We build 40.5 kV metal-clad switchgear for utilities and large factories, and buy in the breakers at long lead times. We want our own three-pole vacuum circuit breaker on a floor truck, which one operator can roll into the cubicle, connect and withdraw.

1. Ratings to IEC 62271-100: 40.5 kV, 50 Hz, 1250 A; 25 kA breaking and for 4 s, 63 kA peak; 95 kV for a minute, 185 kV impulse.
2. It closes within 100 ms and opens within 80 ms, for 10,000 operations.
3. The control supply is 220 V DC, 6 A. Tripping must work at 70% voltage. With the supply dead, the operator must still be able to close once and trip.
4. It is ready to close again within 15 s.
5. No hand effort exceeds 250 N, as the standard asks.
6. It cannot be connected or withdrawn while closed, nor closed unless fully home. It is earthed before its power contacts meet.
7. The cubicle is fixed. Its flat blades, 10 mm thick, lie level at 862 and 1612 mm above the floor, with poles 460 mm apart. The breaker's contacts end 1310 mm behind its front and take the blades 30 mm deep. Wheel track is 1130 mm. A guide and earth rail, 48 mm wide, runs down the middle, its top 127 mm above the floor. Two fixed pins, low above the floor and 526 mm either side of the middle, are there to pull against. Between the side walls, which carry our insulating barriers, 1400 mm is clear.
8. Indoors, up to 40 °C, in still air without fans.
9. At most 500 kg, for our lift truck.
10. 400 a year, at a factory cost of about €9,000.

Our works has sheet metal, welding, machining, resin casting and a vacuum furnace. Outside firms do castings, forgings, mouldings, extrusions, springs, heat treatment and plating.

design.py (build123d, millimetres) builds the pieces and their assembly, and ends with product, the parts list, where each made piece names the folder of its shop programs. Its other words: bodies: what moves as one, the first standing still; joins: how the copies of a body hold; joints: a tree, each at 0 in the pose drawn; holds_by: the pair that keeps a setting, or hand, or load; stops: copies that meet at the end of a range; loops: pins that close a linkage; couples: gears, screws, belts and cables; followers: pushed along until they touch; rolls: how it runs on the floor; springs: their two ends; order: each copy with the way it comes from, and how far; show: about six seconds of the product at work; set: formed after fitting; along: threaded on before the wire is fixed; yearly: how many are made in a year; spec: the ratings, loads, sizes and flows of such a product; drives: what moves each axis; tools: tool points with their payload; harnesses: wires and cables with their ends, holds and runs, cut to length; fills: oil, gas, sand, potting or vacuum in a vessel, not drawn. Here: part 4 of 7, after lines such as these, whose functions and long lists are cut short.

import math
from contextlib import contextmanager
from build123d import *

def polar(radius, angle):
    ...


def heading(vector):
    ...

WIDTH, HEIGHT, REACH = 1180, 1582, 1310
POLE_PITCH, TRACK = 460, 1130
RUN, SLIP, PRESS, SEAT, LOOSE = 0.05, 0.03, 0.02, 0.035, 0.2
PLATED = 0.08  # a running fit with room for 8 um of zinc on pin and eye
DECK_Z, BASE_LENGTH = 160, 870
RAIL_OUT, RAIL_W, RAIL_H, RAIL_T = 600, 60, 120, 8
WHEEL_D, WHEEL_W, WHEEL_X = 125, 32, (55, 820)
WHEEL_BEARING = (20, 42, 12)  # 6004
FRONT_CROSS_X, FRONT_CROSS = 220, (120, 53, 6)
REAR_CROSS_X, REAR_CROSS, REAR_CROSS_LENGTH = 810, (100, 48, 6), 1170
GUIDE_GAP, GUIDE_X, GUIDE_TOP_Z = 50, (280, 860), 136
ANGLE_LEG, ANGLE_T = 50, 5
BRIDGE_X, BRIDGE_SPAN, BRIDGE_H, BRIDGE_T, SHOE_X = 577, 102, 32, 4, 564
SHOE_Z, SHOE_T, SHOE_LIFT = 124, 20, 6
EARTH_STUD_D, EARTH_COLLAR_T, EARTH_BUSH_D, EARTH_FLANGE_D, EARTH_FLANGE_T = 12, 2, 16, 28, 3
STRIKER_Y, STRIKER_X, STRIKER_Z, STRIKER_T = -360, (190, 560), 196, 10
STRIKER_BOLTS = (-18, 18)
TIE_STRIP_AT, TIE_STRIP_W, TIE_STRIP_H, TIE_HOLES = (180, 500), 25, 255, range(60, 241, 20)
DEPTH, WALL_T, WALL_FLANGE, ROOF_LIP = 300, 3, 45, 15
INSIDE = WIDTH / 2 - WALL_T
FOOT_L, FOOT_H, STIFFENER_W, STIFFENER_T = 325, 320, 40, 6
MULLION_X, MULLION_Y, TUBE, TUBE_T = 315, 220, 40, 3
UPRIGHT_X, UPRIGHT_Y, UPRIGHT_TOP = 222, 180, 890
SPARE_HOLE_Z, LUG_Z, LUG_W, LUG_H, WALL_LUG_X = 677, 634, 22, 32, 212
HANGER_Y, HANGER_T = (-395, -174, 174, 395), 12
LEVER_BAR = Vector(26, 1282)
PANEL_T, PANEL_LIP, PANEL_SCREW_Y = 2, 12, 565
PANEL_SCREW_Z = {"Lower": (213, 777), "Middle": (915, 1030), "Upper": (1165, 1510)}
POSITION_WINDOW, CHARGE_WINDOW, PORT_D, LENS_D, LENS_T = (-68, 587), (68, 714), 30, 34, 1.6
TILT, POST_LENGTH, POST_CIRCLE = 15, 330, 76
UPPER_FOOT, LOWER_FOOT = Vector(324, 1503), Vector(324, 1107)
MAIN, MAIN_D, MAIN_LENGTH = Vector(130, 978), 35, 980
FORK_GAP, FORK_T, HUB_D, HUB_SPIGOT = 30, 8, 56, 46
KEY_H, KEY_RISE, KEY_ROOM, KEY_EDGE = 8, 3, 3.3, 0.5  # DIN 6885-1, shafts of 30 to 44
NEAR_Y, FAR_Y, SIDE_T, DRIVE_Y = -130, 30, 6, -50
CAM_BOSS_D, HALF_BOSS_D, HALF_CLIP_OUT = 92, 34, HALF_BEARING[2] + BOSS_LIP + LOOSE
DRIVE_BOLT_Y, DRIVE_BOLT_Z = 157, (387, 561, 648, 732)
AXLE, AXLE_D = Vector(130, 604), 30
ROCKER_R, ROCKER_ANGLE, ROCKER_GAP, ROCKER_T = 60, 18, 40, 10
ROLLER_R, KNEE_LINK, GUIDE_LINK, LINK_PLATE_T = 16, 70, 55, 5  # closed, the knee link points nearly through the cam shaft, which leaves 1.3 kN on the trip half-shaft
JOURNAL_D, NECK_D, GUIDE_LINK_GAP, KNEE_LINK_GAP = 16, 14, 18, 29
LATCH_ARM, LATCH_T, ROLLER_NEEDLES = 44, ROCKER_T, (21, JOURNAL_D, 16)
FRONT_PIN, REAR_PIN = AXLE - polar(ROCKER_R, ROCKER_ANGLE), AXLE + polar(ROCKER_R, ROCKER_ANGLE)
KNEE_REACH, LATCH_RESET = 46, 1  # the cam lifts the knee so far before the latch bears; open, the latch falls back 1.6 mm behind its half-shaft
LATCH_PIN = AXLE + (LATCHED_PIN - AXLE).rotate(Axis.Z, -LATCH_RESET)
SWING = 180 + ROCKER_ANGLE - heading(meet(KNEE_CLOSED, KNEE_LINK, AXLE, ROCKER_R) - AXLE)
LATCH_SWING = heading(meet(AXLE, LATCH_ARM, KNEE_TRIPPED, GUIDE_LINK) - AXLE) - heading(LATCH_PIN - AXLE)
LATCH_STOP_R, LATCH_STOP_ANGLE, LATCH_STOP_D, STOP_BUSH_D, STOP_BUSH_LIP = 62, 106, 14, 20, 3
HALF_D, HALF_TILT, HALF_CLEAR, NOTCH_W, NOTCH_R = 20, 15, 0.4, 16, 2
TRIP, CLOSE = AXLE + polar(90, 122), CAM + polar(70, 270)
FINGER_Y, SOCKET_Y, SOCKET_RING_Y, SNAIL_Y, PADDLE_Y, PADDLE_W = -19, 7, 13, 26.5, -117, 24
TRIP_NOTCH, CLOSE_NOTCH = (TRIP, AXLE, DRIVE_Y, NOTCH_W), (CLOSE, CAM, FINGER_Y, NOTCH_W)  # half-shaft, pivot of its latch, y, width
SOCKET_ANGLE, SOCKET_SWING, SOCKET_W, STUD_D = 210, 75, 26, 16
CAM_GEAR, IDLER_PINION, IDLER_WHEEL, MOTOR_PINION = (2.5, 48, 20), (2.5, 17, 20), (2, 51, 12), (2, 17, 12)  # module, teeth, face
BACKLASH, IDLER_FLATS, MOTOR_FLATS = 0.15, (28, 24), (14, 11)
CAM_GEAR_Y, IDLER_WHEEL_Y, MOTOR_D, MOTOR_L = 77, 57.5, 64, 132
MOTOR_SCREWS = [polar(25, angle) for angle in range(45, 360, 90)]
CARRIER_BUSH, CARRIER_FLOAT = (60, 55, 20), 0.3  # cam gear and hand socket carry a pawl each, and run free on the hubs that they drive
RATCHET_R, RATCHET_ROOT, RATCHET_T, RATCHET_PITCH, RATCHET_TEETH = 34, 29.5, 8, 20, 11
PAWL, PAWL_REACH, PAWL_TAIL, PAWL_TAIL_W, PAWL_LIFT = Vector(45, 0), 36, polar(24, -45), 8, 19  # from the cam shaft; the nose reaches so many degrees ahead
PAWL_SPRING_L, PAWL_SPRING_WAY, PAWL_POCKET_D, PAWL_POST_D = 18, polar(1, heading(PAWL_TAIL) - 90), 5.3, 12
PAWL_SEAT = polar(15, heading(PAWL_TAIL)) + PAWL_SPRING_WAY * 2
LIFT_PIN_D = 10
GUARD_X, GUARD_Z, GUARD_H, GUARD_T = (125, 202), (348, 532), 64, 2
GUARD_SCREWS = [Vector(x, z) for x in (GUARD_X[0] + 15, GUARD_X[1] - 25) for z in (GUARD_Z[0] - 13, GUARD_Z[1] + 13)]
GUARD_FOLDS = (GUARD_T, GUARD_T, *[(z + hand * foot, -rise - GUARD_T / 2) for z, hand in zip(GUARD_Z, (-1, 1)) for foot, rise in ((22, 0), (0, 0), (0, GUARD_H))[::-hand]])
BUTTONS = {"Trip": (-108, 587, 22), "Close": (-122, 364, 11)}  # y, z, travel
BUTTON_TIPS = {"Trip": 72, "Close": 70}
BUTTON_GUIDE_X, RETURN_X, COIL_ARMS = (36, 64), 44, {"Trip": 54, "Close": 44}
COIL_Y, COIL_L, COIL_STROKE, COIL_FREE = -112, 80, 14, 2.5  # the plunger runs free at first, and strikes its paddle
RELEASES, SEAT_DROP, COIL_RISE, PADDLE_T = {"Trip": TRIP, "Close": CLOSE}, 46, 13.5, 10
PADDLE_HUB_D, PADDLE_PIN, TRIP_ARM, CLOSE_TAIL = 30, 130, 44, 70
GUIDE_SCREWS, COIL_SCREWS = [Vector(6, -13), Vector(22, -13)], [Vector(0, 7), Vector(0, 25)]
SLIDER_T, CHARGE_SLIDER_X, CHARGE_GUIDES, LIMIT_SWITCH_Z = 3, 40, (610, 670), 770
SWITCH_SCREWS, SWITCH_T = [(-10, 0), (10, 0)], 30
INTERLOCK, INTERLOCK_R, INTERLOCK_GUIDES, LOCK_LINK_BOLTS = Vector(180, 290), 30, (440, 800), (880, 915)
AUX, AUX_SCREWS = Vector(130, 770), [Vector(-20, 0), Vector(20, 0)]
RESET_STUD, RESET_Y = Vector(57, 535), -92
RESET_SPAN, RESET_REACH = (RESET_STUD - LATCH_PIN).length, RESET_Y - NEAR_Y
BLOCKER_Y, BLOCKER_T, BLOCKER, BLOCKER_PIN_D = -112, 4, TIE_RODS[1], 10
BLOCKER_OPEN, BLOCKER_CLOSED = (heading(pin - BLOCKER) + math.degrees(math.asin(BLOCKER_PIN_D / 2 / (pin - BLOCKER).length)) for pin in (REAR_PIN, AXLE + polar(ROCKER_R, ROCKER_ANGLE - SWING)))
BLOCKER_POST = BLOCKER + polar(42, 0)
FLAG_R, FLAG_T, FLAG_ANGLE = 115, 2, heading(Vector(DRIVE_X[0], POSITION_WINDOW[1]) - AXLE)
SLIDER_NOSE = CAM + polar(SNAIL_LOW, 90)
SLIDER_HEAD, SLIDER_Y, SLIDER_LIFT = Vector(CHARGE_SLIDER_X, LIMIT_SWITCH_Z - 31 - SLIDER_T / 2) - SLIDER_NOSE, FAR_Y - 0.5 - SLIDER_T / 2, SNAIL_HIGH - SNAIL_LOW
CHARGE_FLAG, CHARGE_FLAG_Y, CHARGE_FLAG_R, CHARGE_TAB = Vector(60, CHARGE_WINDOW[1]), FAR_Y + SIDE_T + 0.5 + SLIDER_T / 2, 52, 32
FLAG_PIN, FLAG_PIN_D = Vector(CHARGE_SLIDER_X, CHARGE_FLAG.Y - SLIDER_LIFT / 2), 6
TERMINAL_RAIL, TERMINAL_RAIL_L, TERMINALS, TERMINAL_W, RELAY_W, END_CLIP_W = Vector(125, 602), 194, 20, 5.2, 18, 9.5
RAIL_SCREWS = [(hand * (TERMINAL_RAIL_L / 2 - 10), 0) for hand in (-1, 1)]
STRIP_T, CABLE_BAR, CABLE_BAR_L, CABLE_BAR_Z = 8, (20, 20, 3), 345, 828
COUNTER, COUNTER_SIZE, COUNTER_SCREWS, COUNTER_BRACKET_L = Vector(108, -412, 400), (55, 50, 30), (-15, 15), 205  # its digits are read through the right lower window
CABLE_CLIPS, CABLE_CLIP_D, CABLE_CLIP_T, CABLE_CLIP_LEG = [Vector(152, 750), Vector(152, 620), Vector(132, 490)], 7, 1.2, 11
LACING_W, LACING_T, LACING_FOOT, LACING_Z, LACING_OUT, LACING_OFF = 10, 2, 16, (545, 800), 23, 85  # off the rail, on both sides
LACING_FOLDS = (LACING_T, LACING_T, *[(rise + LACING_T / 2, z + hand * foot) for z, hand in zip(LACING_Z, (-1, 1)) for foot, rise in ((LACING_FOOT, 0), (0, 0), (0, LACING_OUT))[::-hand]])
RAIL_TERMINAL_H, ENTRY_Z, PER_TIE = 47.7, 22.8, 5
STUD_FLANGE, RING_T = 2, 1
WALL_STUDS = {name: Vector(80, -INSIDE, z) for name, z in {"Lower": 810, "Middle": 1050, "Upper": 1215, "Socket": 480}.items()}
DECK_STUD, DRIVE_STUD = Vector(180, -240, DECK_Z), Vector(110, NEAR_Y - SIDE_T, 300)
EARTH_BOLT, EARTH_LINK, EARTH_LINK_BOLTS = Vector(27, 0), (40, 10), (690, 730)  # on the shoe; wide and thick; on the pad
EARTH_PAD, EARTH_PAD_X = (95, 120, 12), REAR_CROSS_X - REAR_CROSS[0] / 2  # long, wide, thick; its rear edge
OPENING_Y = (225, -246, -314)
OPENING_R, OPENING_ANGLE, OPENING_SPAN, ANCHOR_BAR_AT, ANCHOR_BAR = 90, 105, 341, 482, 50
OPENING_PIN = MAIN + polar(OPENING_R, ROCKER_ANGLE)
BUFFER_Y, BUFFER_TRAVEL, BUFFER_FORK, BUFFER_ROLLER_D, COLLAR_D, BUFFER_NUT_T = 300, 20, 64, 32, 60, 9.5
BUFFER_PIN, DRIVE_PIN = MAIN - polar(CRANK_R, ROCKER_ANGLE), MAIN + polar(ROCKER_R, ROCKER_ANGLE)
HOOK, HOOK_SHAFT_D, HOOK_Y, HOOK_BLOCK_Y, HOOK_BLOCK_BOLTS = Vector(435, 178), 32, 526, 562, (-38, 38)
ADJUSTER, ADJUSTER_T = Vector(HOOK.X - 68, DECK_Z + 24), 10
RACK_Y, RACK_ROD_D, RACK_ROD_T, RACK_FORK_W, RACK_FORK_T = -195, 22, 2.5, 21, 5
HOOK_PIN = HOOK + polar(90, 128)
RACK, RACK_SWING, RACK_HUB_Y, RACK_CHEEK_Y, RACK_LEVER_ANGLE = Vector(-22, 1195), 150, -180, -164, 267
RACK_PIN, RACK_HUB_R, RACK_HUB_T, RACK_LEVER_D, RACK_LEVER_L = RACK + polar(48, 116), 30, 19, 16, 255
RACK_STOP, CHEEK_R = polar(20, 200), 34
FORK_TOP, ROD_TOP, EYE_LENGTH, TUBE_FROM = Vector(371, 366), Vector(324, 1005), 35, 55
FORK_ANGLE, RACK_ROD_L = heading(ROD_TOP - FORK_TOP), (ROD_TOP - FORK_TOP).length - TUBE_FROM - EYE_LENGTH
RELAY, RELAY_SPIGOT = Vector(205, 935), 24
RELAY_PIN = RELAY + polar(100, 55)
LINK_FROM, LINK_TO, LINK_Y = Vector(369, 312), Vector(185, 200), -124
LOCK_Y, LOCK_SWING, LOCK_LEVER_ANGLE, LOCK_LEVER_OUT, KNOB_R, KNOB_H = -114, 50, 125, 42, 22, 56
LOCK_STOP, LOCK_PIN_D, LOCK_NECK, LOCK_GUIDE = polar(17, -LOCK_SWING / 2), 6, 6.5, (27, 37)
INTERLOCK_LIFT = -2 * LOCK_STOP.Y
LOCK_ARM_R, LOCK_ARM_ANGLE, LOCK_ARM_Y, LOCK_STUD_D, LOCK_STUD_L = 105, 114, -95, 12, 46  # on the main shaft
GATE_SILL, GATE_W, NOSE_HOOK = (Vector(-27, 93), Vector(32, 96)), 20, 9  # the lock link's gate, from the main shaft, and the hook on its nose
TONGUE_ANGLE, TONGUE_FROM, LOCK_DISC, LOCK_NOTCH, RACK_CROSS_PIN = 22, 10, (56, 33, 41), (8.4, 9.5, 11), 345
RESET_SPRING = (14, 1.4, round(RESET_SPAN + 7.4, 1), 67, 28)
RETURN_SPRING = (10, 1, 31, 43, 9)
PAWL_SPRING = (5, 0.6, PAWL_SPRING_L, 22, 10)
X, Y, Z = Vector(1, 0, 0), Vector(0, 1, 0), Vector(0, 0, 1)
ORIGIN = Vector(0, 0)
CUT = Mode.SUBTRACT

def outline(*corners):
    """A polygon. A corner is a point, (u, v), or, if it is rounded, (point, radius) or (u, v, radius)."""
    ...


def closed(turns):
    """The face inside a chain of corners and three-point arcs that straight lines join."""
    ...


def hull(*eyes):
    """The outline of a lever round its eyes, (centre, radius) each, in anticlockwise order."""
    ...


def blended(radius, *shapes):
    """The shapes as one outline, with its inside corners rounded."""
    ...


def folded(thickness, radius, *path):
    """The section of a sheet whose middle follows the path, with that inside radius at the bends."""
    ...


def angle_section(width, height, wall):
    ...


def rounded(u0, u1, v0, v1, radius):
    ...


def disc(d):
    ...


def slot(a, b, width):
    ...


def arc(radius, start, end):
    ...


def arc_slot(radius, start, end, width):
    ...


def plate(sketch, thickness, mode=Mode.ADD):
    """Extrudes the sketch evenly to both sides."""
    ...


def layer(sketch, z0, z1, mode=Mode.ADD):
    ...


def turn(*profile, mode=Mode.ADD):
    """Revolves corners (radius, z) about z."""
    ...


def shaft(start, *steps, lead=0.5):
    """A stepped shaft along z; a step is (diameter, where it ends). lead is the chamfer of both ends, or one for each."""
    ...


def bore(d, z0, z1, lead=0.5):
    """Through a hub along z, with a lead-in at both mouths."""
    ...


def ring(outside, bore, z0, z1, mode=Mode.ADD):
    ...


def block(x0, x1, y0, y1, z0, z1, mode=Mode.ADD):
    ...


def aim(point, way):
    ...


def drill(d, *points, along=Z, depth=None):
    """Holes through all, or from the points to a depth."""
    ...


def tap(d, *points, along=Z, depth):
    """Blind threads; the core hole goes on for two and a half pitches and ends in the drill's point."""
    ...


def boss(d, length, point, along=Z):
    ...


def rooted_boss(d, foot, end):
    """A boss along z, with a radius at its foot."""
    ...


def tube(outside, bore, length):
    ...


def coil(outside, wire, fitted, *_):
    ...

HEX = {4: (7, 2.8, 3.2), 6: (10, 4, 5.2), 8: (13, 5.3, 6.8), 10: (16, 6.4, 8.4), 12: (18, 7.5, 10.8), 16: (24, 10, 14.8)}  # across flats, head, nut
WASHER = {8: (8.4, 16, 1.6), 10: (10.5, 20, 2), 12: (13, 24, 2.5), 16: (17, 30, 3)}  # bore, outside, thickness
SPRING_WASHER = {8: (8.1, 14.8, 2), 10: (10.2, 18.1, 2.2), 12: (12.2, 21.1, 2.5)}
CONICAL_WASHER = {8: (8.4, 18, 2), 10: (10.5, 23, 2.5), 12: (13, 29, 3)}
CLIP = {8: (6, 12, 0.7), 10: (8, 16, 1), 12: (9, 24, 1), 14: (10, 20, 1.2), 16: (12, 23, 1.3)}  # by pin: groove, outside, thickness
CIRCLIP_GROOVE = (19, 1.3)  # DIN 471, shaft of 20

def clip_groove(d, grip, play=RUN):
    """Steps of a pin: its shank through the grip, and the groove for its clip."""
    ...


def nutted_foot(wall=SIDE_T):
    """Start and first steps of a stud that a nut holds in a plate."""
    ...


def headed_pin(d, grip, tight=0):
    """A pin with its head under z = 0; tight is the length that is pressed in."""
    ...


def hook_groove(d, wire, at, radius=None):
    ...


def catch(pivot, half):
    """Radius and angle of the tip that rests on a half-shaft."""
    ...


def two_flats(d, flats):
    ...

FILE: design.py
def make_drive_pawl():
    """The tooth pushes inside the pivot, so the load draws it in; the lift pin throws it out by its tail."""
    nose = [(polar(r, angle) - PAWL, corner) for r, angle, corner in ((RATCHET_R + 4, PAWL_REACH, 2), (RATCHET_ROOT - 0.4, PAWL_REACH, 1.6), (RATCHET_R + 1.5, PAWL_REACH - 17, 0))]
    with BuildPart() as part:
        plate(blended(2, disc(20), slot(ORIGIN, PAWL_TAIL, PAWL_TAIL_W), outline(polar(9.5, 55), *nose, polar(8, 170))), RATCHET_T)
        drill(12, ORIGIN)
        drill(PAWL_POCKET_D, PAWL_SEAT, along=PAWL_SPRING_WAY, depth=PAWL_TAIL_W)
    return part.part


def make_pawl_stud():
    grip = RATCHET_T + 2 * CARRIER_FLOAT
    with BuildPart() as part:
        shaft(-18, (10 + SEAT, 0), (12 - RUN, grip), (16, grip + 2))
    return part.part


def make_pawl_post():
    """Its pocket seats the pawl's spring."""
    with BuildPart() as part:
        shaft(-12, (8 + SEAT, 0), (PAWL_POST_D, RATCHET_T + 2))
        drill(PAWL_POCKET_D, (2, 0, CARRIER_FLOAT + RATCHET_T / 2), along=X, depth=PAWL_POST_D)
    return part.part


def make_pawl_spring():
    return coil(*PAWL_SPRING)


def make_lift_pin():
    with BuildPart() as part:
        shaft(*nutted_foot(), (20, 25), (LIFT_PIN_D, CAM_GEAR_Y + CAM_GEAR[2] / 2 + RATCHET_T + 2 - FAR_Y - SIDE_T), lead=1)
    return part.part


def make_motor_case():
    with BuildPart() as part:
        shaft(-4, (30 - RUN, 0), (MOTOR_D, 55), (60, MOTOR_L), lead=1)
        drill(14.1, (0, 0, -4), depth=24)
        drill(5, *MOTOR_SCREWS, depth=12)
    return part.part


def make_motor_shaft():
    (groove, outside, clip), shoulder, face = CLIP[MOTOR_FLATS[0]], FAR_Y - IDLER_WHEEL_Y + MOTOR_PINION[2] / 2, FAR_Y - IDLER_WHEEL_Y - MOTOR_PINION[2] / 2
    with BuildPart() as part:
        layer(two_flats(*MOTOR_FLATS), face - 4, shoulder)
        boss(MOTOR_FLATS[0], 19 - shoulder, (0, 0, shoulder))
        ring(outside, groove, face - 0.25 - clip, face - 0.2, CUT)
    return part.part


def make_gear_guard():
    """Covers both meshes. x and y are those of the side elevation."""
    with BuildPart() as part:
        extrude(Plane.YZ.offset(GUARD_X[0]) * folded(*GUARD_FOLDS), amount=GUARD_X[1] - GUARD_X[0], dir=X)
        drill(5.5, *GUARD_SCREWS)
    return part.part


def make_rocker_plate():
    with BuildPart() as part:
        plate(hull((X * ROCKER_R, 16), (ORIGIN, 26), (X * -ROCKER_R, 16), (ORIGIN, 26)), ROCKER_T)
        drill(34, ORIGIN)
        drill(NECK_D, X * ROCKER_R, X * -ROCKER_R)
    return part.part


def make_rocker_bush():
    return tube(34 + SEAT, AXLE_D, ROCKER_T)


def make_long_axle_spacer():
    return tube(38, AXLE_D + LOOSE, (FAR_Y - NEAR_Y - ROCKER_GAP) / 2 - ROCKER_T - 0.2)


def make_short_axle_spacer():
    return tube(38, AXLE_D + LOOSE, (ROCKER_GAP - LATCH_T) / 2 - 0.2)


def link(length):
    """Its own pin is pressed in at the origin; the other eye runs."""
    with BuildPart() as part:
        plate(slot(ORIGIN, X * length, 28), LINK_PLATE_T)
        drill(NECK_D, ORIGIN)
        drill(JOURNAL_D, X * length)
    return part.part


def make_knee_link():
    return link(KNEE_LINK)


def make_guide_link():
    return link(GUIDE_LINK)


def make_cam_roller():
    with BuildPart() as part:
        shaft(-8.8, (2 * ROLLER_R, 8.8))
        bore(ROLLER_NEEDLES[0], -8.8, 8.8)
    return part.part


def make_roller_needles():
    return tube(*ROLLER_NEEDLES)


def necked_pin(gap, cheek, carried=0, *tail):
    """Its shoulders keep two pressed-on cheeks apart, with a clip outside each; a link that is carried, and a tail, lie toward +z."""
    (groove, _, clip), half, out = CLIP[NECK_D], gap / 2, gap / 2 + cheek
    with BuildPart() as part:
        shaft(-out - 4, (NECK_D - RUN, -out - 0.25 - clip), (groove, -out - 0.2), (NECK_D + PRESS, -half), (JOURNAL_D - RUN, half), (NECK_D + PRESS, out + 0.2),
              *clip_groove(NECK_D, out + carried)[not carried:], (NECK_D - RUN, out + carried + 4), *tail)
    return part.part


def make_knee_pin():
    return necked_pin(KNEE_LINK_GAP, LINK_PLATE_T)


def make_front_rocker_pin():
    return necked_pin(ROCKER_GAP, ROCKER_T)


def make_rear_rocker_pin():
    """Outside the rocker it carries the auxiliary link; the closing blocker leans on its tail."""
    with BuildPart() as part:
        add(necked_pin(ROCKER_GAP, ROCKER_T, 3.5, (BLOCKER_PIN_D, DRIVE_Y - BLOCKER_Y + 2 * BLOCKER_T)))
        rooted_boss(BLOCKER_PIN_D, ROCKER_GAP / 2 + ROCKER_T + 7.5, DRIVE_Y - BLOCKER_Y)
    return part.part


def make_closing_blocker():
    """As the breaker closes, a light spring swings its foot over the close paddle's tail, or against the tail's end until the button is let go. The opening rocker draws it back."""
    toe, across = CLOSE - BLOCKER + Vector(CLOSE_TAIL - 8, PADDLE_T / 2 + 2), polar(12, BLOCKER_OPEN + 90)
    head = polar((REAR_PIN - BLOCKER).length + 10, BLOCKER_OPEN)
    foot = [(point.rotate(Axis.Z, BLOCKER_OPEN - BLOCKER_CLOSED), 1) for point in (toe, toe + X * 12)]
    with BuildPart() as part:
        plate(blended(4, hull((ORIGIN, 16), (BLOCKER_POST - BLOCKER, 9)), outline(ORIGIN, (head, 3), (head + across, 3), across), outline(X * 10, X * -10, *foot)), BLOCKER_T)
        drill(16 + LOOSE, ORIGIN)
        drill(8, BLOCKER_POST - BLOCKER)
    return part.part


def make_latch_pin():
    """Its tail takes the reset spring."""
    with BuildPart() as part:
        add(necked_pin(GUIDE_LINK_GAP, LINK_PLATE_T, 0, (8, DRIVE_Y - RESET_Y + 4)))
        rooted_boss(8, GUIDE_LINK_GAP / 2 + LINK_PLATE_T + 4, DRIVE_Y - RESET_Y)
        hook_groove(6, RESET_SPRING[1], DRIVE_Y - RESET_Y)
    return part.part


def spring_stud(pressed, reach):
    with BuildPart() as part:
        shaft(-pressed, (8 + SEAT, 0), (12, 3), (8, reach + 4))
        hook_groove(6, RESET_SPRING[1], reach)
    return part.part


def make_reset_stud():
    return spring_stud(SIDE_T, RESET_REACH)


def make_blocker_post():
    return spring_stud(BLOCKER_T, RESET_Y - BLOCKER_Y - BLOCKER_T / 2)


def make_reset_spring():
    return coil(*RESET_SPRING)


def make_trip_latch():
    """Under load its sector rests on the trip half-shaft; the curved slot ends its swing."""
    radius, face = catch(AXLE, TRIP)
    face, tail = face - LATCH_RESET, LATCH_STOP_ANGLE - LATCH_SWING
    with BuildPart() as part:
        sector = closed([[ORIGIN], [polar(LATCH_STOP_R + 14, tail)], arc(radius, face - LATCH_SWING - 2, face)])
        plate(blended(8, sector, hull((ORIGIN, 25), (LATCH_PIN - AXLE, 14), (polar(LATCH_STOP_R, tail), 15))), LATCH_T)
        plate(arc_slot(LATCH_STOP_R, tail + 0.15, LATCH_STOP_ANGLE - 0.1, LATCH_STOP_D + 0.3), LATCH_T, CUT)
        drill(34, ORIGIN)
        drill(16, LATCH_PIN - AXLE)
    return part.part


def notch_angle(half, pivot):
    return heading(pivot - half) - HALF_TILT


def half_shaft(half, pivot, y, width):
    """Cut to half its diameter where the latch passes."""
    d, near, far, (groove, wide) = HALF_D - SLIP, HALF_CLIP_OUT - NEAR_Y, -HALF_CLIP_OUT - FAR_Y, CIRCLIP_GROOVE
    with BuildPart() as part:
        shaft(far - 4, (d, far - wide), (groove, far), (d, near), (groove, near + wide), (d, near + 4))
        plate(Rot(0, 0, notch_angle(half, pivot)) * (Plane.XZ * rounded(0, HALF_D, -y - width / 2, -y + width / 2, NOTCH_R)), 2 * HALF_D, CUT)
        drill(5, (0, 0, -PADDLE_Y), along=polar(1, PADDLE_PIN))
    return part.part


def make_trip_half_shaft():
    return half_shaft(*TRIP_NOTCH)


def make_close_half_shaft():
    return half_shaft(*CLOSE_NOTCH)


def paddle(name, tail, *pad):
    """The button pushes its hanging arm and the coil its front arm; the interlocks work on its tail."""
    half, t, arm = RELEASES[name], PADDLE_T / 2, BUTTON_TIPS[name] - RELEASES[name].X
    with BuildPart() as part:
        plate(blended(6.5, disc(PADDLE_HUB_D), rounded(arm, arm + PADDLE_T, BUTTONS[name][1] - half.Y - 10, 0, 2), rounded(-COIL_ARMS[name] - 8, tail, -t, t, 2), *pad), PADDLE_W)
        drill(HALF_D, ORIGIN)
        drill(5, ORIGIN, along=polar(1, PADDLE_PIN))
    return part.part


def make_trip_paddle():
    """The pad on its hub works the latch switch."""
    return paddle("Trip", TRIP_ARM + 8, outline(ORIGIN, (20, 0), (20, PADDLE_HUB_D / 2, 2), (0, PADDLE_HUB_D / 2)), outline(ORIGIN, (-28, 0), (-5, -23)))


def make_close_paddle():
    return paddle("Close", CLOSE_TAIL)


def button(name):
    """z counts from the front of the cabinet."""
    groove, _, clip = CLIP[10]
    with BuildPart() as part:
        shaft(1, (15, BUTTON_GUIDE_X[0] - BUTTONS[name][2]), (10 - RUN, BUTTON_GUIDE_X[1]), (groove, BUTTON_GUIDE_X[1] + clip + 0.05), (10 - RUN, BUTTON_TIPS[name]), lead=(3, 1.5))
    return part.part


def make_trip_button():
    return button("Trip")


def make_close_button():
    return button("Close")


def make_button_guide():
    """Guides either button, and seats a return spring. Origin: its front edge on the plate."""
    with BuildPart() as part:
        block(0, BUTTON_GUIDE_X[1] - BUTTON_GUIDE_X[0], -20, 14, -32, 0)
        drill(10, *[(0, 0, NEAR_Y - y) for y, *_ in BUTTONS.values()], along=X)
        drill(10.5, (RETURN_X - BUTTON_GUIDE_X[0], SEAT_DROP - PADDLE_T / 2 - RETURN_SPRING[2], NEAR_Y - PADDLE_Y), along=Y, depth=10)
        tap(5, *GUIDE_SCREWS, along=-Z, depth=12)
    return part.part


def make_return_spring():
    return coil(*RETURN_SPRING)


def make_coil_case():
    deep = COIL_Y - NEAR_Y
    with BuildPart() as part:
        block(-18, 18, 0, COIL_L, -deep, deep)
        drill(6.1, ORIGIN, along=Y)
        drill(5, *[p + Z * deep for p in COIL_SCREWS], along=-Z, depth=12)
    return part.part

def make_coil_plunger():
    with BuildPart() as part:
        shaft(PADDLE_T / 2 + COIL_FREE - COIL_RISE, (6, -2), (10, 0), (6, COIL_L + COIL_STROKE), (16, COIL_L + COIL_STROKE + 6), lead=2)
    return part.part


def guide_slots(u, heights, lift):
    for v in heights:
        plate(slot((u, v + 0.5), (u, v - lift - 0.5), 8.2), SLIDER_T, CUT)


def make_charge_slider():
    """Falls off the charge cam when the springs are charged: its pin lets the flag down, and the motor's switch lets go. Origin: its nose."""
    u, top = SLIDER_HEAD.X, SLIDER_HEAD.Y
    with BuildPart() as part:
        plate(outline((0, 0), (2, 0), (16, 24), (16, 66, 6), (u + 10, 90, 6), (u + 10, top - 10), (u - 10, top - 10), (u - 10, 78, 6), (0, 52, 6)), SLIDER_T)
        plate(Pos(u, 0) * (Plane.YZ * folded(SLIDER_T, SLIDER_T, (top - 12, 0), (top, 0), (top, 18))), 20)
        guide_slots(u, [z - SLIDER_NOSE.Y for z in CHARGE_GUIDES], SLIDER_LIFT)
        drill(FLAG_PIN_D, FLAG_PIN - SLIDER_NOSE)
    return part.part


def make_flag_pin():
    """Pressed into the charge slider; it reaches through the drive plate and lifts the flag."""
    with BuildPart() as part:
        shaft(-2, (FLAG_PIN_D + 4, 0), (FLAG_PIN_D + SEAT, SLIDER_T + 1), (FLAG_PIN_D - PLATED, CHARGE_FLAG_Y - SLIDER_Y + SLIDER_T + 2))
    return part.part


def make_charge_flag():
    """It lies on the slider's pin. Its tab fills the window while the springs are charged, and else stands wholly above it. Origin: its pivot."""
    pin, half, root = FLAG_PIN - CHARGE_FLAG, CHARGE_TAB / 2, 10 - CHARGE_FLAG_R
    above = polar(FLAG_PIN_D / 2, heading(pin) - 90)
    with BuildPart() as part:
        plate(outline((root, -half), (root + 4, -half), pin * 1.4 + above, (pin * 0.55 + above, 2), (-6, -8, 4), (8, -8, 6), (8, 7, 6), (-12, half, 6), (root, half)), SLIDER_T)
        plate(Plane.XZ * folded(SLIDER_T, SLIDER_T, (root + 2, 0), (-CHARGE_FLAG_R, 0), (-CHARGE_FLAG_R, CHARGE_FLAG_Y - CHARGE_WINDOW[0] - 18)), CHARGE_TAB)
        drill(8 + LOOSE, ORIGIN)
    return part.part


def make_position_flag():
    """Two tabs, open and closed, pass behind the window."""
    reach = POSITION_WINDOW[0] + 9 - DRIVE_Y + ROCKER_GAP / 2 + ROCKER_T + FLAG_T / 2
    with BuildPart() as part:
        plate(closed([arc(90, FLAG_ANGLE - 14, FLAG_ANGLE + SWING + 10), arc(22, FLAG_ANGLE + SWING + 10, FLAG_ANGLE - 14)]), FLAG_T)
        for angle in (FLAG_ANGLE, FLAG_ANGLE + SWING):
            plate(Rot(0, 0, angle) * (Plane.XZ * folded(FLAG_T, FLAG_T, (85, 0), (FLAG_R, 0), (FLAG_R, -reach))), 24)
        plate(slot(FRONT_PIN - AXLE, FRONT_PIN - AXLE + polar(40, 100), 22), FLAG_T, CUT)  # the way in for the clip
    return part.part


def make_interlock_cam():
    """Swings under the raised slider and keeps it up until the hooks are home again."""
    with BuildPart() as part:
        plate(closed([[polar(12, 0)], arc(INTERLOCK_R - 1, 75, 98), arc(INTERLOCK_R + INTERLOCK_LIFT - 1, 103, 145), [polar(12, 200)]]), SLIDER_T)
        plate(hull((ORIGIN, 14), (LINK_TO - INTERLOCK, 9)), SLIDER_T)
        drill(8, ORIGIN, LINK_TO - INTERLOCK)
    return part.part


def make_interlock_pin():
    return headed_pin(8, 7)


def make_interlock_slider():
    """Raised, its finger holds the trip half-shaft open, and its lower arm stands behind the close paddle. Origin: its nose."""
    nose = INTERLOCK + Y * INTERLOCK_R
    u, top = TRIP.X + TRIP_ARM - nose.X, TRIP.Y - PADDLE_T / 2 - nose.Y
    bar, bar_top, head = BUTTON_TIPS["Close"] + PADDLE_T + 1 - nose.X, BUTTONS["Close"][1] - 12 - nose.Y, LOCK_LINK_BOLTS[1] + 10 - nose.Y
    with BuildPart() as part:
        plate(outline((-6, 0, 6), (6, 0, 6), (6, 16), (10, 26), (10, head, 3), (-10, head, 3), (-10, top - 16, 6), (u + 5, top - 16, 3), (u + 5, top, 5), (u - 5, top, 5), (u - 5, top - 36, 6),
                      (-10, top - 36, 6), (-10, bar_top, 6), (bar, bar_top, 1), (bar, 16, 3), (-6, 16, 3)), SLIDER_T)
        guide_slots(0, [z - nose.Y for z in INTERLOCK_GUIDES], INTERLOCK_LIFT)
        drill(6.6, *[(0, z - nose.Y) for z in LOCK_LINK_BOLTS])
    return part.part


def make_lock_link():
    """Carries the interlock slider up to the lock: its heel rests on the knob's pin, and its nose hooks through the lock plate.
    Unless all three poles are open, the main shaft's stud stands in its gate and holds it down. Origin: the main shaft."""
    bolts = [Vector(INTERLOCK.X, z) - MAIN for z in LOCK_LINK_BOLTS]
    heel, (tip, throat) = Vector(LEVER_BAR.X - 5, RACK.Y + LOCK_STOP.Y + LOCK_PIN_D / 2) - MAIN, GATE_SILL
    low, high = (RACK.Y + v - MAIN.Y for v in LOCK_GUIDE)
    (u, foot, _), hook = bolts[0] - Y * 10, heel.X - 10
    with BuildPart() as part:
        plate(outline((u - 12, foot, 3), (u + 12, foot, 3), (u + 12, foot + 35, 40), (u + 25, foot + 80, 40), (u + 25, LOCK_ARM_R + 10, 40), (heel.X + 25, high, 10),
                      (hook - 7, high, 2), (hook - 7, low - NOSE_HOOK, 2), (hook, low - NOSE_HOOK, 1), (hook, low, 1), (heel.X, low, 1), (heel, 1), (heel + X * 30, 10),
                      (0, throat.Y + GATE_W, 10), (throat + Y * GATE_W, 6), (throat, 6), (tip, 1), (tip - Y * 12, 3), (16, tip.Y - 12, 20), (u - 12, 52, 20)), SLIDER_T)
        drill(6.6, *bolts)
    return part.part


# ---------------------------------------------------------------- controls


def make_limit_switch_body():
    with BuildPart() as part:
        layer(rounded(-15.5, 15.5, -55, 12, 2), 0, SWITCH_T)
        drill(4.3, *SWITCH_SCREWS)
        drill(20, (0, -55, 15), along=Y, depth=9)
        drill(8.2, (0, 12, 12.5), along=-Y, depth=15)
    return part.part


def make_limit_switch_plunger():
    with BuildPart() as part:
        boss(8, 17, (0, 21, 12.5), along=-Y)
    return part.part


def make_auxiliary_switch_case():
    with BuildPart() as part:
        layer(rounded(-28, 28, -28, 28, 6), 0, 105)
        drill(10.1, (0, 0, 105), along=-Z, depth=21)
        drill(5, *AUX_SCREWS, depth=12)
    return part.part


def make_auxiliary_switch_lever():
    with BuildPart() as part:
        shaft(0, (8 - RUN, 5.7), (6, 6.45), (8 - RUN, 9))
        plate(hull((ORIGIN, 7), (X * -ROCKER_R, 11)), 4)
        boss(10, 22, (-ROCKER_R, 0, 0), along=-Z)
    return part.part


def make_auxiliary_link():
    with BuildPart() as part:
        plate(hull((ORIGIN, 13), (AUX - AXLE, 8)), 3)
        drill(NECK_D, ORIGIN)
        drill(8, AUX - AXLE)
    return part.part


def make_terminal_rail():
    half = [(13.5, 0), (13.5, 6.5), (17.5, 6.5), (17.5, 7.5), (12.5, 7.5), (12.5, 1)]
    with BuildPart() as part:
        plate(Plane.YZ * outline(*half, *[(-u, v) for u, v in half[::-1]]), TERMINAL_RAIL_L)  # DIN rail 35 x 7.5
        drill(5.3, *RAIL_SCREWS)
    return part.part


def rail_device(width, high, deep, nose, shoulder):
    """The rail's face lies at z = 5.5."""
    w = width / 2
    with BuildPart() as part:
        block(-w, w, -high / 2, high / 2, 0, shoulder + 5.5)
        block(-w, w, -nose / 2, nose / 2, 0, deep + 5.5)
        block(-w, w, -16, 16, 0, 5.5, CUT)
        block(-w, w, -17.6, 17.6, 4.3, 5.5, CUT)  # DIN foot
        for hand in (-1, 1):
            block(-w / 2, w / 2, hand * (high / 2 - 8), hand * high / 2, 0.55 * shoulder + 1.5, 0.55 * shoulder + 9.5, CUT)
    return part.part


def make_rail_terminal():
    return rail_device(TERMINAL_W, RAIL_TERMINAL_H, 42, 33.4, 31.5)


def make_rail_end_clip():
    return rail_device(END_CLIP_W, 55, 28, 30, 20)


def make_anti_pumping_relay():
    return rail_device(RELAY_W, 90, 60, 45, 44)


def make_operation_counter():
    """Origin: the middle of its base. Its digits face -x."""
    deep, wide, high = COUNTER_SIZE
    with BuildPart() as part:
        layer(rounded(-deep / 2, deep / 2, -wide / 2, wide / 2, 2), 0, high)
        block(-deep / 2, 1 - deep / 2, -16, 16, high / 2 - 4, high / 2 + 4, CUT)
        drill(4, *[(0, v) for v in COUNTER_SCREWS], depth=8)
    return part.part


def make_counter_bracket():
    """Stands out from the wall and bears the counter. Origin: on the wall, in line with the screws."""
    with BuildPart() as part:
        layer(Pos(-(CABLE_BAR[0] + CABLE_BAR[2]) / 2, 0) * angle_section(*CABLE_BAR), 0, COUNTER_BRACKET_L)
        drill(4.5, *[Z * (INSIDE + COUNTER.Y + v) for v in COUNTER_SCREWS], along=Y)
    return part.part


def make_cable_bar():
    """Stands out from the wall and bears the harness to the drive."""
    with BuildPart() as part:
        layer(Pos(-CABLE_BAR[0] / 2, 0) * angle_section(*CABLE_BAR), 0, CABLE_BAR_L)
    return part.part


def make_lacing_bar():
    """A bridge on two feet, to which the looms beside the terminals are tied. Origin: on the wall, at the height of the floor."""
    with BuildPart() as part:
        plate(Plane.YZ * folded(*LACING_FOLDS), LACING_W)
    return part.part


def make_grommet(hole, passage):
    """Its narrow lip is pushed through the plate."""
    r, lip, rim = hole / 2, hole * 0.55, hole / 2 + 2
    with BuildPart() as part:
        turn((passage / 2, -2, 1), (lip, -2, 1), (lip, 0), (r, 0), (r, SIDE_T), (rim, SIDE_T), (rim, SIDE_T + 2, 1), (passage / 2, SIDE_T + 2, 1))
    return part.part


def make_cable_clip():
    """The bundle runs along y."""
    r = CABLE_CLIP_D / 2 + CABLE_CLIP_T
    with BuildPart() as part:
        boss(2 * r, 10, (0, -5, r), along=Y)
        block(0, CABLE_CLIP_LEG + 5, -5, 5, 0, 2 * CABLE_CLIP_T)
        drill(CABLE_CLIP_D, (0, 0, r), along=Y)
        drill(4.3, (CABLE_CLIP_LEG, 0))
    return part.part


# ---------------------------------------------------------------- where each copy sits, in the order of assembly

# Screws and nuts without a spring washer or a lock nut, and pins that only their fit holds, are set in locking compound.
places, bodies, joins, springs, earth_studs, benches = {}, {"frame": []}, [], [], {}, [[]]


def at(point, y=0):
    """A point or a way of the side elevation, in space."""
    return Vector(point.X, y, point.Y)


def side(point, y=0, angle=0):
    """For a piece drawn in side elevation: its z points to -y."""
    return Location(Plane(at(point, y), x_dir=at(polar(1, angle)), z_dir=-Y))


def front(y, z, x=0):
    """For a piece drawn as the operator sees it."""
    return Location(Plane((x, y, z), x_dir=-Y, z_dir=-X))


def along(point, y, angle):
    """For a round piece whose axis lies in the side elevation: its x points to +y."""
    return Location(Plane(at(point, y), x_dir=Y, z_dir=at(polar(1, angle))))


def step(names, way, travel=0, **words):
    """way is where it comes from, several moves from its place outward, or how it is formed in place."""
    how = {"in_place": way} if isinstance(way, str) else {"path": way} if isinstance(way, list) else {"from": way, "travel": travel}
    benches[-1].append({"put": names, **how, **words})


def put(piece, place, body="frame", **joined):
    places.setdefault(piece, []).append(place)
    name = f"{piece}-{len(places[piece])}"
    bodies.setdefault(body, []).append(name)
    joins.extend([name, other, kind] for kind, others in joined.items() for other in ([others] if isinstance(others, str) else others))
    return name


def fit(piece, place, way=Z, travel=50, body="frame", **joined):
    name = put(piece, place, body, **joined)
    step([name], way, travel)
    return name


@contextmanager
def bench(name, way, travel=0, **words):
    """What is fitted inside is built aside and goes in as one."""
    benches.append([])
    yield
    steps = benches.pop()
    benches[-1].append({"group": name, "steps": steps})
    step(["@" + name], way, travel, **words)


def screws(kind, d, length, seats, way, body="frame", washer=True, grip=None, path=None, sprung=False, live=False):
    """Screws that bear at the seats and come from way, or by a path; after a grip, a nut on each. sprung: a spring washer under what is tightened; live: a current joint, with conical washers."""
    ends = [(f"{kind} M{d}x{length}", seats, way, length + 2)] + ([(f"Nut M{d}", [p - way * grip for p in seats], -way, length - grip)] if grip else [])
    for piece, points, out, travel in ends:
        lift = 0
        for name, sizes in [("Conical washer", CONICAL_WASHER) if live else ("Washer", WASHER)] * washer + [("Spring washer", SPRING_WASHER)] * (sprung and piece == ends[-1][0]):
            step([put(f"{name} M{d}", aim(p + out * lift, out), body) for p in points], path or out, travel)
            lift += sizes[d][2]
        step([put(piece, aim(p + out * lift, out), body) for p in points], path or out, travel)


def nuts(d, seats, out, way=None, travel=20):
    """A washer, a spring washer and a nut on each seat."""
    for piece, lift in (("Washer", 0), ("Spring washer", WASHER[d][2]), ("Nut", WASHER[d][2] + SPRING_WASHER[d][2])):
        step([put(f"{piece} M{d}", aim(p + out * lift, out)) for p in seats], out if way is None else way, travel)


def clip(d, point, y, body, angle=0, hand=1, **joined):
    fit(f"Clip {d}", side(point, y - 0.2 * hand, angle + 180) * Rot(90 - 90 * hand, 0, 0), at(polar(1, angle)), d, body, **joined)


def pinned(piece, d, point, y, grip, body, clip_from=0, hand=1, travel=None, **joined):
    """A headed pin with its clip; its middle lies at y, and hand is the side of its head."""
    pin = fit(piece, side(point, y + hand * grip / 2) * Rot(90 - 90 * hand, 0, 0), Y * hand, travel or grip + 6, body, **joined)
    clip(d, point, y - hand * grip / 2, body, clip_from, hand, clamp=[pin] if d == 12 else [])


def spring(piece, first, second, way, travel):
    """Between two ends, (body, point) each. Hooks lie in the side elevation."""
    pull = second[1] - first[1]
    name = fit(piece, Location(Plane(first[1], x_dir=Y.cross(pull), z_dir=pull)), way, travel, first[0])
    springs.append({"copy": name, "from": first, "to": second})


def earth_point(name, d, point, way, sheet, travel=30):
    """A welded stud whose nut holds a ring terminal."""
    with bench(f"{name.lower()} earth point", way, travel):
        earth_studs[name] = fit(f"Weld stud M{d}", aim(point, way), weld=sheet), d, point + way * STUD_FLANGE, way
        fit(f"Nut M{d}", aim(point + way * (STUD_FLANGE + RING_T), way), way, 25)


def spot(place, *point):
    return (place * Pos(*point)).position


def weld_frame():
    hands = {"Right": -1, "Left": 1}
    rails = {hand: fit(f"{name} rail", Pos(0, hand * RAIL_OUT, DECK_Z)) for name, hand in hands.items()}
    cross = fit("Front cross channel", side(Vector(FRONT_CROSS_X, DECK_Z), 0, 90), Z, 80, weld=rails.values())
    rear = fit("Rear cross channel", side(Vector(REAR_CROSS_X, DECK_Z + REAR_CROSS[1]), 0, 90), weld=rails.values())
    guides = []
    for hand in (-1, 1):
        guides.append(fit("Guide angle", Location(Plane((sum(GUIDE_X) / 2, hand * GUIDE_GAP / 2, DECK_Z), x_dir=Y * hand, z_dir=X * -hand)), X, 600, weld=[cross, rear]))
        fit("Guide flare", Pos(GUIDE_X[1], hand * (GUIDE_GAP + ANGLE_T) / 2, DECK_Z - ANGLE_LEG / 2) * Rot(90 - 90 * hand, 0, 0), X, weld=guides[-1])
    with bench("earth bridge", Z, 50):
        bridge = fit("Earth bridge", Pos(BRIDGE_X, 0, DECK_Z), weld=guides)
        fit("Earth bush", Pos(SHOE_X, 0, DECK_Z + BRIDGE_H - BRIDGE_T), -Z, 40, weld=bridge)
    fit("Earth pad", Pos(EARTH_PAD_X, 0, DECK_Z), weld=[*guides, rear])
    fit("Striker block", Pos(FRONT_CROSS_X, STRIKER_Y, DECK_Z), weld=cross)
    fit("Tie strip", side(Vector(TIE_STRIP_AT[0], DECK_Z), TIE_STRIP_AT[1]), weld=cross)
    walls = {}
    for name, hand in hands.items():
        fit("Adjuster lug", front(hand * HOOK_BLOCK_Y, DECK_Z, ADJUSTER.X), weld=rails[hand])
        with bench(f"{name.lower()} wall", Z, 50):
            walls[hand] = fit(f"{name} wall", Pos(0, hand * WIDTH / 2, DECK_Z), weld=rails[hand])
            step([put("Clinch nut", aim((WALL_T, hand * PANEL_SCREW_Y, z), X), press=walls[hand]) for row in PANEL_SCREW_Z.values() for z in row], X, 10)
        fit("Wall stiffener", Pos(DEPTH, hand * (INSIDE - STIFFENER_W / 2), DECK_Z), Y * -hand, weld=[rails[hand], walls[hand]])
    fit("Rail strip", RAIL_SEAT, Y, weld=walls[-1])
    fit("Socket plate", SOCKET_SEAT, Y, weld=walls[-1])
    fit("Cable bar", Pos(TERMINAL_RAIL.X, -INSIDE, CABLE_BAR_Z) * Rot(-90, 0, 0), Y, weld=walls[-1])
    fit("Counter bracket", Pos(COUNTER.X, -INSIDE, COUNTER.Z) * Rot(-90, 0, 0), Y, weld=walls[-1])
    for hand in (-1, 1):
        fit("Lacing bar", Pos(TERMINAL_RAIL.X + hand * LACING_OFF, -INSIDE), Y, weld=walls[-1])
    for name, point in WALL_STUDS.items():
        earth_point(f"{name} wall", 6, point, Y, walls[-1])
    earth_point("Deck", 6, DECK_STUD, Z, cross)
    beams = [fit("Post beam", side(foot, 0, angle), X, 100, weld=walls.values()) for foot, angle in ((LOWER_FOOT, -TILT), (UPPER_FOOT, TILT))]
    hangers = [fit("Relay hanger" if y == HANGER_Y[1] else "Bearing hanger", side(MAIN, y), at(polar(-1, -TILT)), 350, weld=beams[0]) for y in HANGER_Y]
    for (name, hand), hanger in zip(hands.items(), hangers[1:3]):
        fit("Mullion", Pos(MULLION_X, hand * MULLION_Y, (UPPER_FOOT.Y + LOWER_FOOT.Y) / 2), X, 60, weld=beams)
        post = fit(f"{name} upright", Pos(UPRIGHT_X, hand * UPRIGHT_Y, DECK_Z), X, 150, weld=[cross, hanger])
        fit("Cable lug", side(Vector(UPRIGHT_X, LUG_Z), hand * (UPRIGHT_Y - WALL_T)), X, weld=post)
        if hand > 0:
            step([put("Threaded rod M10x25", aim((UPRIGHT_X, DRIVE_BOLT_Y, z), X), weld=post) for z in DRIVE_BOLT_Z], -X, 10)
    fit("Cable lug", front(INSIDE, LUG_Z, WALL_LUG_X), -Y, weld=walls[1])
    fit("Buffer shelf", Pos(BUFFER_PIN.X, BUFFER_Y, UPRIGHT_TOP), -X, 160, weld=hangers[2:])
    bar = fit("Lever bar", side(LEVER_BAR), [X * 20, Z * 330], weld=walls.values())
    cheek = fit("Lever cheek", side(RACK, RACK_CHEEK_Y), -X, weld=bar)
    fit("Lock plate", LOCK_SEAT, -X, weld=[bar, cheek])
    bar = fit("Anchor bar", side(OPENING_PIN + polar(ANCHOR_BAR_AT, OPENING_ANGLE), 0, OPENING_ANGLE), Z, 150, weld=walls.values())
    for y in OPENING_Y:
        fit("Anchor sleeve", along(OPENING_PIN + polar(ANCHOR_BAR_AT - ANCHOR_BAR / 2, OPENING_ANGLE), y, OPENING_ANGLE), at(polar(1, OPENING_ANGLE)), 60, weld=bar)
    fit("Roof", Pos(0, 0, HEIGHT - WALL_T), weld=walls.values())


def fit_running_gear():
    for name, (x, hand) in WHEELS.items():
        out, hub = Y * hand, aim((x, hand * TRACK / 2, WHEEL_D / 2), Y * hand)
        with bench(name, -out, 60):
            wheel = fit("Wheel", hub, body=name)
            for z, way in ((-WHEEL_W / 2, -out), (WHEEL_W / 2 - WHEEL_BEARING[2], out)):
                step([put("Wheel bearing outer", hub * Pos(0, 0, z), name, press=wheel), put("Wheel bearing inner", hub * Pos(0, 0, z))], way, 15)
            fit("Wheel axle", hub, out, 40)
            fit("Circlip", hub * Pos(0, 0, -WHEEL_W / 2 - 1.2), -out, 10)
        fit("Washer M16", aim((x, hand * RAIL_OUT, WHEEL_D / 2), out), out, 30)
        fit("Nut M16", aim((x, hand * (RAIL_OUT + WASHER[16][2]), WHEEL_D / 2), out), out, 30)
    shoe_top, bridge_top = Vector(SHOE_X, 0, SHOE_Z + SHOE_T), Vector(SHOE_X, 0, DECK_Z + BRIDGE_H)
    with bench("earth contact", -Z, 70):
        fit("Earth shoe", Pos(SHOE_X, 0, SHOE_Z), body="earth shoe")
        fit("Earth stud", Pos(shoe_top), body="earth shoe")
        strap = fit("Earth link", Pos(shoe_top + EARTH_BOLT))
        springs.append({"copy": strap, "from": ("frame", Vector(sum(EARTH_LINK_BOLTS) / 2, 0, DECK_Z)), "to": ("earth shoe", shoe_top + X * 36)})
        screws("Bolt", 12, 25, [shoe_top + EARTH_BOLT + Z * EARTH_LINK[1]], Z, "earth shoe", live=True)
        spring("Shoe spring", ("earth shoe", shoe_top), ("frame", bridge_top - Z * (BRIDGE_T + EARTH_FLANGE_T)), Z, 70)
    fit("Nut M8", Pos(bridge_top), body="earth shoe")
    screws("Bolt", 12, 30, [Vector(x, 0, DECK_Z - EARTH_LINK[1]) for x in EARTH_LINK_BOLTS], -Z, live=True)
    fit("Position striker", Pos(FRONT_CROSS_X, STRIKER_Y, STRIKER_Z))
    screws("Bolt", 8, 25, [Vector(FRONT_CROSS_X + u, STRIKER_Y, STRIKER_Z + STRIKER_T) for u in STRIKER_BOLTS], Z, sprung=True)


def fit_racking_gear():
    with bench("hook shaft", Z, 200):
        axle = fit("Hook shaft", side(HOOK), body="hooks")
        fit("Hook lever", side(HOOK, RACK_Y), -Y, 400, "hooks", weld=axle)
        for hand in (-1, 1):
            fit("Hook", side(HOOK, hand * HOOK_Y), Y * hand, 70, "hooks", weld=axle)
        for hand in (-1, 1):
            fit("Hook block", side(HOOK, hand * HOOK_BLOCK_Y), Y * hand)
    screws("Bolt", 10, 25, [Vector(HOOK.X + u, hand * HOOK_BLOCK_Y, DECK_Z - RAIL_T) for hand in (-1, 1) for u in HOOK_BLOCK_BOLTS], -Z, sprung=True)
    for name, hand in (("right", -1), ("left", 1)):
        with bench(f"{name} adjuster", [X * -22, Z * 70]):
            fit("Bolt M10x25", aim(at(ADJUSTER - X * 12, hand * HOOK_BLOCK_Y), -X))
            fit("Thin nut M10", aim(at(ADJUSTER - X * ADJUSTER_T / 2, hand * HOOK_BLOCK_Y), -X), X, 25)
    with bench("racking hub", -Y, 50):
        hub = fit("Racking hub", side(RACK, RACK_HUB_Y), body="racking lever")
        fit("Hard dowel", aim(at(RACK + RACK_STOP, RACK_HUB_Y - RACK_HUB_T / 2), Y), Y, 30, "racking lever", press=hub)
    pivot = fit("Racking pivot", side(RACK, RACK_HUB_Y) * Rot(180, 0, 0), Y, 40, "racking lever")
    cross_pin("6x45", RACK, RACK_HUB_Y, RACK_CROSS_PIN - 180, "racking lever", [hub, pivot])
    with bench("lock knob", -X, 60, turn={"at": LOCK_SEAT.position, "axis": -X, "angle": LOCK_SWING}):
        knob = fit("Lock knob", LOCK_SEAT, body="lock")
        fit("Dowel 6x30", LOCK_SEAT * Pos(LOCK_STOP - Z * 18), X, 20, "lock", press=knob)
        out = spot(LOCK_SEAT, *polar(1, TONGUE_ANGLE)) - LOCK_SEAT.position
        fit("Hard dowel", aim(at(RACK, LOCK_Y) + out * TONGUE_FROM, out), out, 20, "lock", press=knob)
    fit("Wave washer", LOCK_SEAT * Pos(0, 0, -LOCK_NECK), X, 20, "lock")
    fit("Washer M10", LOCK_SEAT * Pos(0, 0, -LOCK_NECK) * Rot(180, 0, 0), X, 20, "lock")
    fit("Nut M10", LOCK_SEAT * Pos(0, 0, -LOCK_NECK - WASHER[10][2]) * Rot(180, 0, 0), X, 20, "lock")
    up, mouth = at(polar(1, FORK_ANGLE)), along(FORK_TOP + polar(TUBE_FROM, FORK_ANGLE), RACK_Y, FORK_ANGLE)
    fit("Relay stud", side(RELAY, HANGER_Y[1] - HANGER_T / 2), -Y, 30)
    nuts(10, [at(RELAY, HANGER_Y[1] + HANGER_T / 2)], Y)
    with bench("relay lever", -Y, 30):
        relay = fit("Relay hub", side(RELAY, RACK_Y), body="relay lever")
        for hand in (-1, 1):
            fit("Relay plate", side(RELAY, RACK_Y + hand * (RACK_FORK_W - RACK_FORK_T) / 2), Y * hand, 20, "relay lever", weld=relay)
        fit("Racking link", side(RACK_PIN, RACK_Y), Z, 60, "racking link")
        pinned("Fork pin", 12, RELAY_PIN, RACK_Y, RACK_FORK_W, "relay lever")
    clip(STUD_D, RELAY, RACK_Y - RACK_FORK_W / 2, "frame", 180)
    with bench("racking rod", [X * 30 + Z * 20, X * 60]):
        rod = fit("Racking rod", mouth, body="racking rod")
        fit("Racking eye", side(ROD_TOP, RACK_Y, FORK_ANGLE + 180), Y, 30, "racking rod", weld=rod)
        fit("Rod plug", mouth, -up, 30, "racking rod", weld=rod)
        with bench("fork", -up, 40):
            stud = fit("Fork stud", along(FORK_TOP, RACK_Y, FORK_ANGLE), body="racking rod")
            fork = [fit("Fork plate", side(HOOK_PIN, RACK_Y + hand * (RACK_FORK_W - RACK_FORK_T) / 2), Y * hand, 20, "racking rod", weld=stud) for hand in (-1, 1)]
            fit("Nut M12", mouth * Pos(0, 0, -6 - HEX[12][2]), up, 50, "racking rod")
    fit("Racking crank pin", side(RACK_PIN, RACK_HUB_Y), -Y, 35, "racking lever", press=hub)
    pinned("Fork pin", 12, ROD_TOP, RACK_Y, RACK_FORK_W, "relay lever")
    pinned("Fork pin", 12, HOOK_PIN, RACK_Y, RACK_FORK_W, "racking rod")
    fit("Interlock stud", aim(at(LINK_FROM, RACK_Y + RACK_FORK_W / 2), Y), Y, 25, "racking rod", press=fork)


def fit_buffer_lever(travel):
    angle = ROCKER_ANGLE + 180
    for way in (angle, ROCKER_ANGLE):
        fit("Buffer key", side(MAIN, BUFFER_Y, way) * Pos(MAIN_D / 2 + KEY_RISE - KEY_H, 0), at(polar(1, way)), 10, "main shaft")
    with bench("buffer lever", Y, travel):
        hub = fit("Buffer hub", side(MAIN, BUFFER_Y, angle), body="main shaft")
        for hand in (-1, 1):
            fit("Crank plate", side(MAIN, BUFFER_Y + hand * (BUFFER_FORK + FORK_T) / 2, angle), Y * hand, 20, "main shaft", weld=hub)
    out = at(polar(1, angle + 90))
    fit("Set screw M8x8", aim(at(MAIN, BUFFER_Y) + out * (MAIN_D / 2 + 8), out), out, 14, "main shaft")
